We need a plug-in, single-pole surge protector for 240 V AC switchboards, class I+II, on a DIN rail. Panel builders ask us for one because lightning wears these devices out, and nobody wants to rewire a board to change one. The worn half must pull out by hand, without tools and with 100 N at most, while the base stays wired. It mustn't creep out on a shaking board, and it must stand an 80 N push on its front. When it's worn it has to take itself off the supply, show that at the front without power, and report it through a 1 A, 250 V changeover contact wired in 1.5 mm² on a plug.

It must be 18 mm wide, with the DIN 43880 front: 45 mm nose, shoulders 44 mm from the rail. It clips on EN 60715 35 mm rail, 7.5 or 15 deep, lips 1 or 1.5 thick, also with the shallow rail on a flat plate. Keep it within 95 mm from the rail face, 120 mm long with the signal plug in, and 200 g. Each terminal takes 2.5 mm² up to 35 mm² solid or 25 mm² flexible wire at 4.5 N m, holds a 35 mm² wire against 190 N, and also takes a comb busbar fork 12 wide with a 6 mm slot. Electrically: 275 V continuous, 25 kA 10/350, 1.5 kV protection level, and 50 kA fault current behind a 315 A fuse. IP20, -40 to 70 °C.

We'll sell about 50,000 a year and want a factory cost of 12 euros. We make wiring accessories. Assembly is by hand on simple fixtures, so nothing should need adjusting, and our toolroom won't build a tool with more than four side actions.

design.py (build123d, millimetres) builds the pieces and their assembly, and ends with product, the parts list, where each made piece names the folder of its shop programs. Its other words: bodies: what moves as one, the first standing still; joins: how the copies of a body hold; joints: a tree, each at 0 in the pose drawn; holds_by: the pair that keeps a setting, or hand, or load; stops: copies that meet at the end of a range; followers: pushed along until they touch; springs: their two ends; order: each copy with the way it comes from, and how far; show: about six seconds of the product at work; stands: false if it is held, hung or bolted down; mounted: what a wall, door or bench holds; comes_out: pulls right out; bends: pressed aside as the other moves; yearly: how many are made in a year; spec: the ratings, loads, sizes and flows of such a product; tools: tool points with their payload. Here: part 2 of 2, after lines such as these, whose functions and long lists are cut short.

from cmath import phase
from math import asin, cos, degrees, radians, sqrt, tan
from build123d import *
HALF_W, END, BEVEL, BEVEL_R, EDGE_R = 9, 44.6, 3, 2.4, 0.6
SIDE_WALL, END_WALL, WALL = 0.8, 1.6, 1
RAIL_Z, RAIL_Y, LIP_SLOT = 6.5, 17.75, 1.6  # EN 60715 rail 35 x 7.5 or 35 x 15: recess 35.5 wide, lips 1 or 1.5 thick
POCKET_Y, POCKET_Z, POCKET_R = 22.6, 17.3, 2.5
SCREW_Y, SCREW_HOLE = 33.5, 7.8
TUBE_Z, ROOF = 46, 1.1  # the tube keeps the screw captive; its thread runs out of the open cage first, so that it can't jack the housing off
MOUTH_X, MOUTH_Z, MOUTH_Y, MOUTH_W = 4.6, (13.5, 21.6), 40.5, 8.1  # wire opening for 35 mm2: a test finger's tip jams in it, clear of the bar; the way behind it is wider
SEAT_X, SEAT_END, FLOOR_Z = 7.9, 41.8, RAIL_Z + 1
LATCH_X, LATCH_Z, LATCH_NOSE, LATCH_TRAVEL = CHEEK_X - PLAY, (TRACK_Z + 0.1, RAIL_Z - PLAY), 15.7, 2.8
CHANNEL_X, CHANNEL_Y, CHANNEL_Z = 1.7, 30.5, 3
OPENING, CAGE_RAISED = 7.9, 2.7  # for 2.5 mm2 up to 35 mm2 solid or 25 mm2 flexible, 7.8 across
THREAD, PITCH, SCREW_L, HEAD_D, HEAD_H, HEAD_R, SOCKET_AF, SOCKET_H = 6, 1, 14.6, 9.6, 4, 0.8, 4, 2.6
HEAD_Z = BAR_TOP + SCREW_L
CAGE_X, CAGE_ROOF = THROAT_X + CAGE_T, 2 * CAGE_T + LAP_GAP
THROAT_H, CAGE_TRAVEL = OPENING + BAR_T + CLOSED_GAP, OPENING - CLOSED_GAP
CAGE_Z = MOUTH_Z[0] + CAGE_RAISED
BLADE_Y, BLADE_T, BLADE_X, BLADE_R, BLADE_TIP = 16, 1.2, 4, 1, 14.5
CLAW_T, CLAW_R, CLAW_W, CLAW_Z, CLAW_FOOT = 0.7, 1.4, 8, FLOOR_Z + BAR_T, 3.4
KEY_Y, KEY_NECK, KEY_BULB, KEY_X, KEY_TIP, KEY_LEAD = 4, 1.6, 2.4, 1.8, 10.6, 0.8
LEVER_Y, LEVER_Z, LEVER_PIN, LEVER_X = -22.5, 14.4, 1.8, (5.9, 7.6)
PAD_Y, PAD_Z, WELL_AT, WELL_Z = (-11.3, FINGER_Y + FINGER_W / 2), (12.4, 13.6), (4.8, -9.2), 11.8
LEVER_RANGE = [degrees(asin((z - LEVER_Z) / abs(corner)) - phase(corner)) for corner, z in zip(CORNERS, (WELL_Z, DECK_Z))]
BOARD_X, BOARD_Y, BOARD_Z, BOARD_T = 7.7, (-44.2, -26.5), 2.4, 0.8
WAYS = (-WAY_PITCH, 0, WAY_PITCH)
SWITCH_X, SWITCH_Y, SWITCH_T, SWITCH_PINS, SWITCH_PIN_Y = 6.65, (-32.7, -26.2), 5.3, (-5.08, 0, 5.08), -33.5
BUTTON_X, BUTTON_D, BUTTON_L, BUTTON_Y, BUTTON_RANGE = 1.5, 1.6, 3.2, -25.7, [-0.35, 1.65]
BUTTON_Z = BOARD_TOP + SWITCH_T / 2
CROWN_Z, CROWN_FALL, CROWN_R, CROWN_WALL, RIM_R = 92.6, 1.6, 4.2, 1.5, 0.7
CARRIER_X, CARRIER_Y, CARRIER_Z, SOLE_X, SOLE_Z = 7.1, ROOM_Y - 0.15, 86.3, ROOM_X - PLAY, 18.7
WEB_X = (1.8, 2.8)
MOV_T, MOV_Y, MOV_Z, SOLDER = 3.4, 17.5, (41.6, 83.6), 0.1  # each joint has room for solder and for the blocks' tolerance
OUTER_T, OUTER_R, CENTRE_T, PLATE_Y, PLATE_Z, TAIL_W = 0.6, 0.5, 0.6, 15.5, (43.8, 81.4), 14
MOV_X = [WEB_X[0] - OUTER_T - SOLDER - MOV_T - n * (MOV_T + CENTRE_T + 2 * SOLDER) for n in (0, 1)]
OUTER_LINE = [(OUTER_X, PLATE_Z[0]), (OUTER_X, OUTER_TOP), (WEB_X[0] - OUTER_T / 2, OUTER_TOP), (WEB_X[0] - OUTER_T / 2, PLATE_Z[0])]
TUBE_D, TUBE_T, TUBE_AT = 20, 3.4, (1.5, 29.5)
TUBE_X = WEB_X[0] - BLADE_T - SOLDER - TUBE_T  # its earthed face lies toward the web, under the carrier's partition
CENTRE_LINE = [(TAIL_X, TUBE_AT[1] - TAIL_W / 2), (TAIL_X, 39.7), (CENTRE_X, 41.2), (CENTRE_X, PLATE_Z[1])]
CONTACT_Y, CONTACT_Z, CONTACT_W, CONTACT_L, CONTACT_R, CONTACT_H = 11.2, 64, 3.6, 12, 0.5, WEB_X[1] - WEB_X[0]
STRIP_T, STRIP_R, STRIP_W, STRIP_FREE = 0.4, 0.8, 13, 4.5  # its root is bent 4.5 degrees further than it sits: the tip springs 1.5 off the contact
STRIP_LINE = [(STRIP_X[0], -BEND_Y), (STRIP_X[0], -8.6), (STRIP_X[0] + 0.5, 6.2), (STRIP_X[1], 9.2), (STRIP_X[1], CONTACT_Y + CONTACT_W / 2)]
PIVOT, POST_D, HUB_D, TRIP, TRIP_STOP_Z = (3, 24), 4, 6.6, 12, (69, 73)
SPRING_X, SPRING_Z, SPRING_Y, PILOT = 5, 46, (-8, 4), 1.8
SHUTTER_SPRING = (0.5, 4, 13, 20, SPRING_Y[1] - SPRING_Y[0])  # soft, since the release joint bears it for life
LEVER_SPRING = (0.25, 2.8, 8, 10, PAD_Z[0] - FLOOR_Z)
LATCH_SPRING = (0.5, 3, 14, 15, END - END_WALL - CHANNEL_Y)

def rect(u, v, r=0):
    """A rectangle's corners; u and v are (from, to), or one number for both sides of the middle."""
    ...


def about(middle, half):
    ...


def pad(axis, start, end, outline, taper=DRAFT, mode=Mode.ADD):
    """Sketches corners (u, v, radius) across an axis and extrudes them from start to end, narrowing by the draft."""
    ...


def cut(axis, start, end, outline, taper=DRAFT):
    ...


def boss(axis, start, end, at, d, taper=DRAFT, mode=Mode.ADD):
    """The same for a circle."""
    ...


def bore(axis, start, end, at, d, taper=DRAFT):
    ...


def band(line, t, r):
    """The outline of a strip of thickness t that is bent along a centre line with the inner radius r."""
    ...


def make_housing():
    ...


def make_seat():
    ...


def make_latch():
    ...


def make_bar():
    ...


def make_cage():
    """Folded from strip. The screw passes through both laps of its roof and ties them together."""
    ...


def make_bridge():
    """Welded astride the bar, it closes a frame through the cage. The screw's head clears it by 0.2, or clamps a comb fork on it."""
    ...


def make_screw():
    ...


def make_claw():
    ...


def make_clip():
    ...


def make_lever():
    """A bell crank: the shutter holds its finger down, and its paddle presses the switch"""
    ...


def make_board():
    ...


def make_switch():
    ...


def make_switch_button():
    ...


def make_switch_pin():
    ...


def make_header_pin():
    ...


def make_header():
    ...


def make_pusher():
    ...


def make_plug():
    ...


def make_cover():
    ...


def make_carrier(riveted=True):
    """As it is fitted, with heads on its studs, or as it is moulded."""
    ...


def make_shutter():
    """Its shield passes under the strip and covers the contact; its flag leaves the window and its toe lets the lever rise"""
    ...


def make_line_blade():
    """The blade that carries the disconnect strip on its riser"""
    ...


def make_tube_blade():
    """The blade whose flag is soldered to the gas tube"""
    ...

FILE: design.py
def make_strip():
    with BuildPart() as strip:
        pad("z", *about(CONTACT_Z, STRIP_W / 2), band(STRIP_LINE, STRIP_T, STRIP_R), 0)
    return strip.part


def make_outer_electrode():
    """It joins the outer faces of both varistors; its emboss is the release joint's contact"""
    foot = rect(about(CONTACT_Y, CONTACT_W / 2 + CONTACT_H), about(CONTACT_Z, CONTACT_L / 2 + CONTACT_H), CONTACT_R + CONTACT_H)
    with BuildPart() as electrode:
        pad("y", -PLATE_Y, PLATE_Y, band(OUTER_LINE, OUTER_T, OUTER_R), 0)
        pad("x", *WEB_X, foot, 45)
        cut("x", WEB_X[0] - OUTER_T, WEB_X[1] - OUTER_T, foot, 45)
    return electrode.part


def centre_outline():
    (y0, y1), (z0, z1), end = about(TUBE_AT[0], TAIL_W / 2), PLATE_Z, TUBE_AT[1] - TAIL_W / 2
    return [(-PLATE_Y, z0, 2), (y0, z0, 1), (y0, end, 5), (y1, end, 5), (y1, z0, 1), (PLATE_Y, z0, 2), (PLATE_Y, z1, 2), (-PLATE_Y, z1, 2)]


def make_centre_electrode():
    with BuildPart() as electrode:
        pad("y", -PLATE_Y, PLATE_Y, band(CENTRE_LINE, CENTRE_T, OUTER_R), 0)
        pad("x", -SOLE_X, 0, centre_outline(), 0, Mode.INTERSECT)
    return electrode.part


def make_varistor():
    with BuildPart() as varistor:
        pad("x", 0, MOV_T, rect(MOV_Y, MOV_Z, 3), 0)
    return varistor.part


def make_gas_tube():
    with BuildPart() as tube:
        boss("x", TUBE_X, TUBE_X + TUBE_T, TUBE_AT, TUBE_D, 0)
        chamfer(tube.edges().filter_by(GeomType.CIRCLE), 0.4)
    return tube.part


def make_spring(wire, outer, coils, free, fitted):
    with BuildPart() as spring:
        boss("z", 0, fitted, (0, 0), outer, 0)
        bore("z", 0, fitted, (0, 0), outer - 2 * wire, 0)
    return spring.part


def make_shutter_spring():
    return make_spring(*SHUTTER_SPRING)


def make_lever_spring():
    return make_spring(*LEVER_SPRING)


def make_latch_spring():
    return make_spring(*LATCH_SPRING)


LATCH_SPRING_Z = CHANNEL_Z + LATCH_SPRING[1] / 2 + 0.1
ENDS = (Rot(0, 0, 180), Rot(0, 0, 0))  # line terminal at the signal end, then the other

if __name__ == "__main__":
    bar, claw, cage, bridge, screw, varistor, pusher = make_bar(), make_claw(), make_cage(), make_bridge(), make_screw(), make_varistor(), make_pusher()
    assembly = Compound(children=[
        Location() * make_housing(),  # Housing-1
        Location() * make_seat(),  # Seat-1
        Location() * make_latch(),  # Rail latch-1
        Location((0, CHANNEL_Y, LATCH_SPRING_Z), (-90, 0, 0)) * make_latch_spring(),  # Latch spring-1
        *[end * bar for end in ENDS],  # Current bar
        *[end * Pos(0, BLADE_Y, CLAW_Z) * claw for end in ENDS],  # Socket claw
        *[end * Pos(0, SCREW_Y, CAGE_Z) * cage for end in ENDS],  # Clamp cage
        *[end * Pos(0, SCREW_Y, 0) * bridge for end in ENDS],  # Fork bridge
        *[end * Pos(0, SCREW_Y, HEAD_Z) * screw for end in ENDS],  # Clamp screw
        Pos(0, KEY_Y, FLOOR_Z) * make_clip(),  # Retaining clip-1
        Pos(*WELL_AT, FLOOR_Z) * make_lever_spring(),  # Lever spring-1
        Location() * make_lever(),  # Signal lever-1
        Pos(0, 0, BOARD_Z) * make_board(),  # Signal board-1
        Location() * make_switch(),  # Microswitch-1
        Location() * make_switch_button(),  # Microswitch button-1
        *[Pos(x, 0, 0) * make_switch_pin() for x in SWITCH_PINS],  # Microswitch pin
        Location() * make_header(),  # Signal header-1
        *[Pos(x, 0, 0) * make_header_pin() for x in WAYS],  # Header pin
        Location() * make_plug(),  # Signal plug-1
        *[Pos(x, 0, 0) * pusher for x in WAYS],  # Plug pusher
        Location() * make_cover(),  # Cartridge cover-1
        Location() * make_carrier(),  # Carrier-1
        *[Pos(x, 0, 0) * varistor for x in MOV_X],  # Varistor
        Location() * make_gas_tube(),  # Gas tube-1
        Location() * make_centre_electrode(),  # Centre electrode-1
        Location() * make_outer_electrode(),  # Outer electrode-1
        Location() * make_tube_blade(),  # Tube blade-1
        Location() * make_line_blade(),  # Line blade-1
        Location() * make_strip(),  # Disconnect strip-1
        Location() * make_shutter(),  # Shutter-1
        Location((SPRING_X, SPRING_Y[0], SPRING_Z), (-90, 0, 0)) * make_shutter_spring(),  # Shutter spring-1
    ])


def made(folder, material, finish, **more):
    return {"folder": folder, "material": material, "finish": finish, **more}


def put(copies, way=None, travel=None):
    return {"put": copies if isinstance(copies, list) else [copies], **({"from": way, "travel": travel} if way else {})}


def three(piece):
    return [f"{piece}-{n}" for n in (1, 2, 3)]


def terminal(n, side):
    return {"group": f"terminal {n}", "steps": [put(f"Current bar-{n}"), put(f"Socket claw-{n}", UP, 20), put(f"Clamp cage-{n}", [0, side, 0], 15),
                                                put(f"Fork bridge-{n}", UP, 20), put(f"Clamp screw-{n}", UP, 15)]}


UP, RIGHT, LEFT = [0, 0, 1], [1, 0, 0], [-1, 0, 0]
BLUE, TIN = "#3560ad plastic", "tin"
SWITCH = "long-stroke changeover microswitch 13.3 x 6.5 x 5.3, pretravel 0.7, overtravel 1.3, 1 A 250 V, right-angle PCB pins, common in the middle"
HEADER = "pluggable terminal header, 3 ways at 3.81, right-angle, 8 A 250 V"
PLUG = "push-in terminal plug, 3 ways at 3.81, 1.5 mm2, 8 A 250 V"
TERMINALS = ((1, -1), (2, 1))
TURNS = [-(CAGE_RAISED + TUBE_Z - HEAD_Z - HEAD_H) / PITCH * 360, (CAGE_TRAVEL - CAGE_RAISED) / PITCH * 360]

product = {
    "name": "Pluggable DIN rail surge protector, class I+II, single pole",
    "yearly": 50000,
    "pieces": {
        "Housing": made("housing", "PA6 V0", BLUE),
        "Seat": made("seat", "PA6 V0", BLUE),
        "Rail latch": made("latch", "PA6 V0", "#c4c5c3 plastic"),
        "Latch spring": made("latch_spring", "spring steel", "steel"),
        "Current bar": made("bar", "brass C260", TIN),  # rolled hard
        "Socket claw": made("claw", "phosphor bronze", TIN, flexible=True),
        "Clamp cage": made("cage", "steel DC01", "zinc steel", threads=[{"male": False, "d": THREAD, "pitch": PITCH, "from": [0, 0, THROAT_H], "to": [0, 0, THROAT_H + CAGE_ROOF]}]),
        "Fork bridge": made("bridge", "brass C260", TIN),  # rolled hard
        "Clamp screw": made("screw", "bolt steel 23MnB4", "zinc steel", threads=[{"male": True, "d": THREAD, "pitch": PITCH, "from": [0, 0, -PITCH], "to": [0, 0, -SCREW_L]}]),
        "Retaining clip": made("clip", "stainless spring steel 301", "stainless steel", flexible=True),
        "Lever spring": made("lever_spring", "spring steel", "steel"),
        "Signal lever": made("lever", "PBT-GF30 V0", "white plastic"),
        "Signal board": made("board", "FR4", "green"),
        "Microswitch": {"bought": SWITCH, "material": "pbt", "finish": "black plastic", "grams": 0.45},
        "Microswitch button": {"bought": SWITCH, "material": "pbt", "finish": "red plastic", "grams": 0.01},
        "Microswitch pin": {"bought": SWITCH, "material": "brass", "finish": "silver-plated", "grams": 0.016},
        "Signal header": {"bought": HEADER, "material": "pbt", "finish": "black plastic", "grams": 0.6},
        "Header pin": {"bought": HEADER, "material": "brass", "finish": TIN, "grams": 0.06},
        "Signal plug": {"bought": PLUG, "material": "PA6", "finish": "#2b2b2e plastic", "grams": 2},
        "Plug pusher": {"bought": PLUG, "material": "pbt", "finish": "#dedbc8 plastic", "grams": 0.07},
        "Cartridge cover": made("cover", "PA6 V0", "#c9cbcc plastic"),
        "Carrier": made("carrier", "PA6-GF30 V0", "#c0281e plastic", set=True),
        "Varistor": {"bought": "zinc oxide varistor block 35 x 42 x 3.4, 275 V, 12.5 kA 10/350, silvered faces, epoxy rim", "material": "ceramic ZnO varistor", "finish": "#3f8fc4 paint", "grams": 27.5},
        "Gas tube": {"bought": "flat gas discharge tube 20 x 3.4, 800 V, 25 kA 10/350, tinned copper faces", "material": "copper", "finish": TIN, "grams": 5},  # a ceramic ring parts its two faces
        "Centre electrode": made("centre_electrode", "copper ETP", TIN),
        "Outer electrode": made("outer_electrode", "copper ETP", TIN),
        "Tube blade": made("tube_blade", "copper ETP", TIN),
        "Line blade": made("line_blade", "copper ETP", TIN),
        "Disconnect strip": made("strip", "beryllium copper", TIN, flexible=True),  # mill-hardened CuNi2Be, half as conductive as copper
        "Shutter": made("shutter", "PBT-GF30 V0", "#2e9e4f plastic"),
        "Shutter spring": made("shutter_spring", "spring steel", "steel"),
    },
    "bodies": {
        "base": ["Housing-1", "Seat-1"],
        "cartridge": ["Cartridge cover-1", "Carrier-1", "Varistor-1", "Varistor-2", "Gas tube-1", "Centre electrode-1", "Outer electrode-1",
                      "Tube blade-1", "Line blade-1", "Disconnect strip-1", "Shutter spring-1"],
        "shutter": ["Shutter-1"], "lever": ["Signal lever-1"], "button": ["Microswitch button-1"], "latch": ["Rail latch-1"],
        **{f"screw {n}": [f"Clamp screw-{n}"] for n, _ in TERMINALS},
        **{f"cage {n}": [f"Clamp cage-{n}"] for n, _ in TERMINALS},
    },
    "joins": [
        ["Housing-1", "Seat-1", "snap"], ["Cartridge cover-1", "Carrier-1", "snap"], ["Signal plug-1", "Signal header-1", "snap"],
        *[[f"Socket claw-{n}", f"Current bar-{n}", "weld"] for n, _ in TERMINALS],
        *[[f"Fork bridge-{n}", f"Current bar-{n}", "weld"] for n, _ in TERMINALS],  # laser seams round both saddles
        ["Carrier-1", "Line blade-1", "stake"],
        ["Disconnect strip-1", "Line blade-1", "weld"],  # resistance welded across its width
        *[[pin, "Signal board-1", "solder"] for pin in three("Microswitch pin") + three("Header pin")],
        *[[f"Varistor-{n}", f"{plate} electrode-1", "solder"] for n in (1, 2) for plate in ("Centre", "Outer")],  # reflowed in a fixture, with tin-silver that melts at 221 C
        ["Gas tube-1", "Centre electrode-1", "solder"], ["Gas tube-1", "Tube blade-1", "solder"],
        ["Disconnect strip-1", "Outer electrode-1", "solder"],
    ],
    "joints": [
        {"name": "unplug", "type": "slide", "on": "base", "moves": "cartridge", "at": [0, 0, POCKET_Z], "axis": UP, "range": [0, 42], "comes_out": True, "holds_by": ["Retaining clip-1", "Carrier-1"]},  # the claws' friction holds it too
        {"name": "trip", "type": "hinge", "on": "cartridge", "moves": "shutter", "at": [SPRING_X, *PIVOT], "axis": LEFT, "range": [0, TRIP], "holds_by": ["Disconnect strip-1", "Shutter-1"]},
        {"name": "signal", "type": "hinge", "on": "base", "moves": "lever", "at": [sum(LEVER_X) / 2, LEVER_Y, LEVER_Z], "axis": RIGHT, "range": LEVER_RANGE},
        {"name": "contact", "type": "slide", "on": "base", "moves": "button", "at": [BUTTON_X, BUTTON_Y, BUTTON_Z], "axis": [0, 1, 0], "range": BUTTON_RANGE},
        {"name": "latch", "type": "slide", "on": "base", "moves": "latch", "at": [0, CHANNEL_Y, LATCH_SPRING_Z], "axis": [0, 1, 0], "range": [0, LATCH_TRAVEL]},
        *[{"name": f"clamp {n}", "type": "slide", "on": "base", "moves": f"cage {n}", "at": [0, side * SCREW_Y, CAGE_Z], "axis": UP, "range": [-CAGE_RAISED, CAGE_TRAVEL - CAGE_RAISED]} for n, side in TERMINALS],
        *[{"name": f"screw {n}", "type": "screw", "pitch": PITCH, "on": f"cage {n}", "moves": f"screw {n}", "at": [0, side * SCREW_Y, HEAD_Z], "axis": [0, 0, -1], "range": TURNS} for n, side in TERMINALS],
    ],
    "stops": [
        {"joint": "unplug", "at": 0, "between": ["Carrier-1", "Housing-1"]},
        {"joint": "trip", "at": TRIP, "between": ["Shutter-1", "Carrier-1"]},
        *[{"joint": "signal", "at": at, "between": ["Signal lever-1", stop]} for at, stop in zip(LEVER_RANGE, ("Seat-1", "Housing-1"))],
        *[{"joint": f"screw {n}", "at": TURNS[0], "between": [f"Clamp screw-{n}", "Housing-1"]} for n, _ in TERMINALS],
        *[{"joint": "latch", "at": at, "between": ["Rail latch-1", "Housing-1"]} for at in (0, LATCH_TRAVEL)],
        *[{"joint": f"clamp {n}", "at": at, "between": [f"Clamp cage-{n}", f"Current bar-{n}"]} for n, _ in TERMINALS for at in (-CAGE_RAISED, CAGE_TRAVEL - CAGE_RAISED)],
    ],
    "followers": [
        {"joint": "signal", "between": ["Signal lever-1", "Shutter-1"], "toward": 1},
        *[{"joint": f"clamp {n}", "between": [f"Clamp screw-{n}", f"Current bar-{n}"], "toward": -1} for n, _ in TERMINALS],  # the cage hangs on its screw
        {"joint": "contact", "between": ["Microswitch button-1", "Signal lever-1"], "toward": 1},
    ],
    "bends": [["Disconnect strip-1", "Shutter-1"], ["Retaining clip-1", "Carrier-1"], ["Socket claw-1", "Line blade-1"], ["Socket claw-2", "Tube blade-1"]],
    "springs": [
        {"copy": "Shutter spring-1", "from": ["cartridge", [SPRING_X, SPRING_Y[0], SPRING_Z]], "to": ["shutter", [SPRING_X, SPRING_Y[1], SPRING_Z]]},
        {"copy": "Lever spring-1", "from": ["base", [*WELL_AT, FLOOR_Z]], "to": ["lever", [*WELL_AT, PAD_Z[0]]]},
        {"copy": "Latch spring-1", "from": ["latch", [0, CHANNEL_Y, LATCH_SPRING_Z]], "to": ["base", [0, END - END_WALL, LATCH_SPRING_Z]]},
    ],
    "order": [
        {"group": "arrester", "steps": [put("Centre electrode-1"), put(["Varistor-1", "Gas tube-1"], RIGHT, 10), put("Varistor-2", LEFT, 10),
                                        put("Outer electrode-1", UP, 45), put("Tube blade-1", RIGHT, 30)]},
        {"group": "disconnector", "steps": [put("Line blade-1"), put("Disconnect strip-1", RIGHT, 10)]},
        {"group": "shutter", "steps": [put("Shutter-1"), put("Shutter spring-1", [0, -1, 0], 10)]},
        {"group": "cartridge", "steps": [put("Carrier-1"), put("@arrester", LEFT, 20), put("@shutter", RIGHT, 20), put("@disconnector", RIGHT, 20), put("Cartridge cover-1", UP, 75)]},
        {"group": "remote contact", "steps": [put("Signal board-1"), put(["Signal header-1", *three("Header pin")], UP, 10), put(["Microswitch-1", "Microswitch button-1", *three("Microswitch pin")], UP, 10)]},
        {"group": "latch", "steps": [put("Rail latch-1"), put("Latch spring-1", UP, 10)]},
        *[terminal(n, side) for n, side in TERMINALS],
        put("Seat-1"), put("@remote contact", RIGHT, 20), put("Lever spring-1", UP, 20), put("Signal lever-1", RIGHT, 10),
        put("Retaining clip-1", UP, 20), put("@terminal 1", UP, 25), put("@terminal 2", UP, 25), put("@latch", [0, 1, 0], 35), put("Housing-1", UP, 45),
        put(["Signal plug-1", *three("Plug pusher")], [0, -1, 0], 15), put("@cartridge", UP, 45),
    ],
    "show": [
        {"move": {"latch": LATCH_TRAVEL}, "seconds": 0.4}, {"move": {"latch": 0}, "seconds": 0.3},
        {"move": {"screw 1": 1440, "screw 2": 1440}, "seconds": 1.5}, {"move": {"trip": TRIP}, "seconds": 0.8},
        {"move": {"unplug": 42}, "seconds": 1.5}, {"move": {"unplug": 0}, "seconds": 1.5},
    ],
    "stands": False,
    "mounted": ["Seat-1"],  # the rail holds the seat's hook and the latch's nose
    "spec": {
        "size": [2 * HALF_W, None, CROWN_Z], "grams": 180, "volts": 240, "hz": 50, "ka": 50, "ip": 20,
        "mates": [["Seat-1", "DIN foot", [0, 0, RAIL_Z], UP], ["Housing-1", "comb terminal", [0, END, sum(MOUTH_Z) / 2], [0, 1, 0]]],
        "loads": [{"joint": "screw 1", "newton_metres": 4.5}, {"on": "Cartridge cover-1", "newtons": 80, "way": [0, 0, -1], "at": [0, 0, CROWN_Z]},
                  {"on": "Clamp cage-2", "newtons": 190, "way": [0, 1, 0], "at": [0, SCREW_Y, CAGE_Z]}],  # pull on a 35 mm2 wire
        "swap": {"pull": UP, "grip": "Cartridge cover-1", "live": False, "tools": False},
    },
}
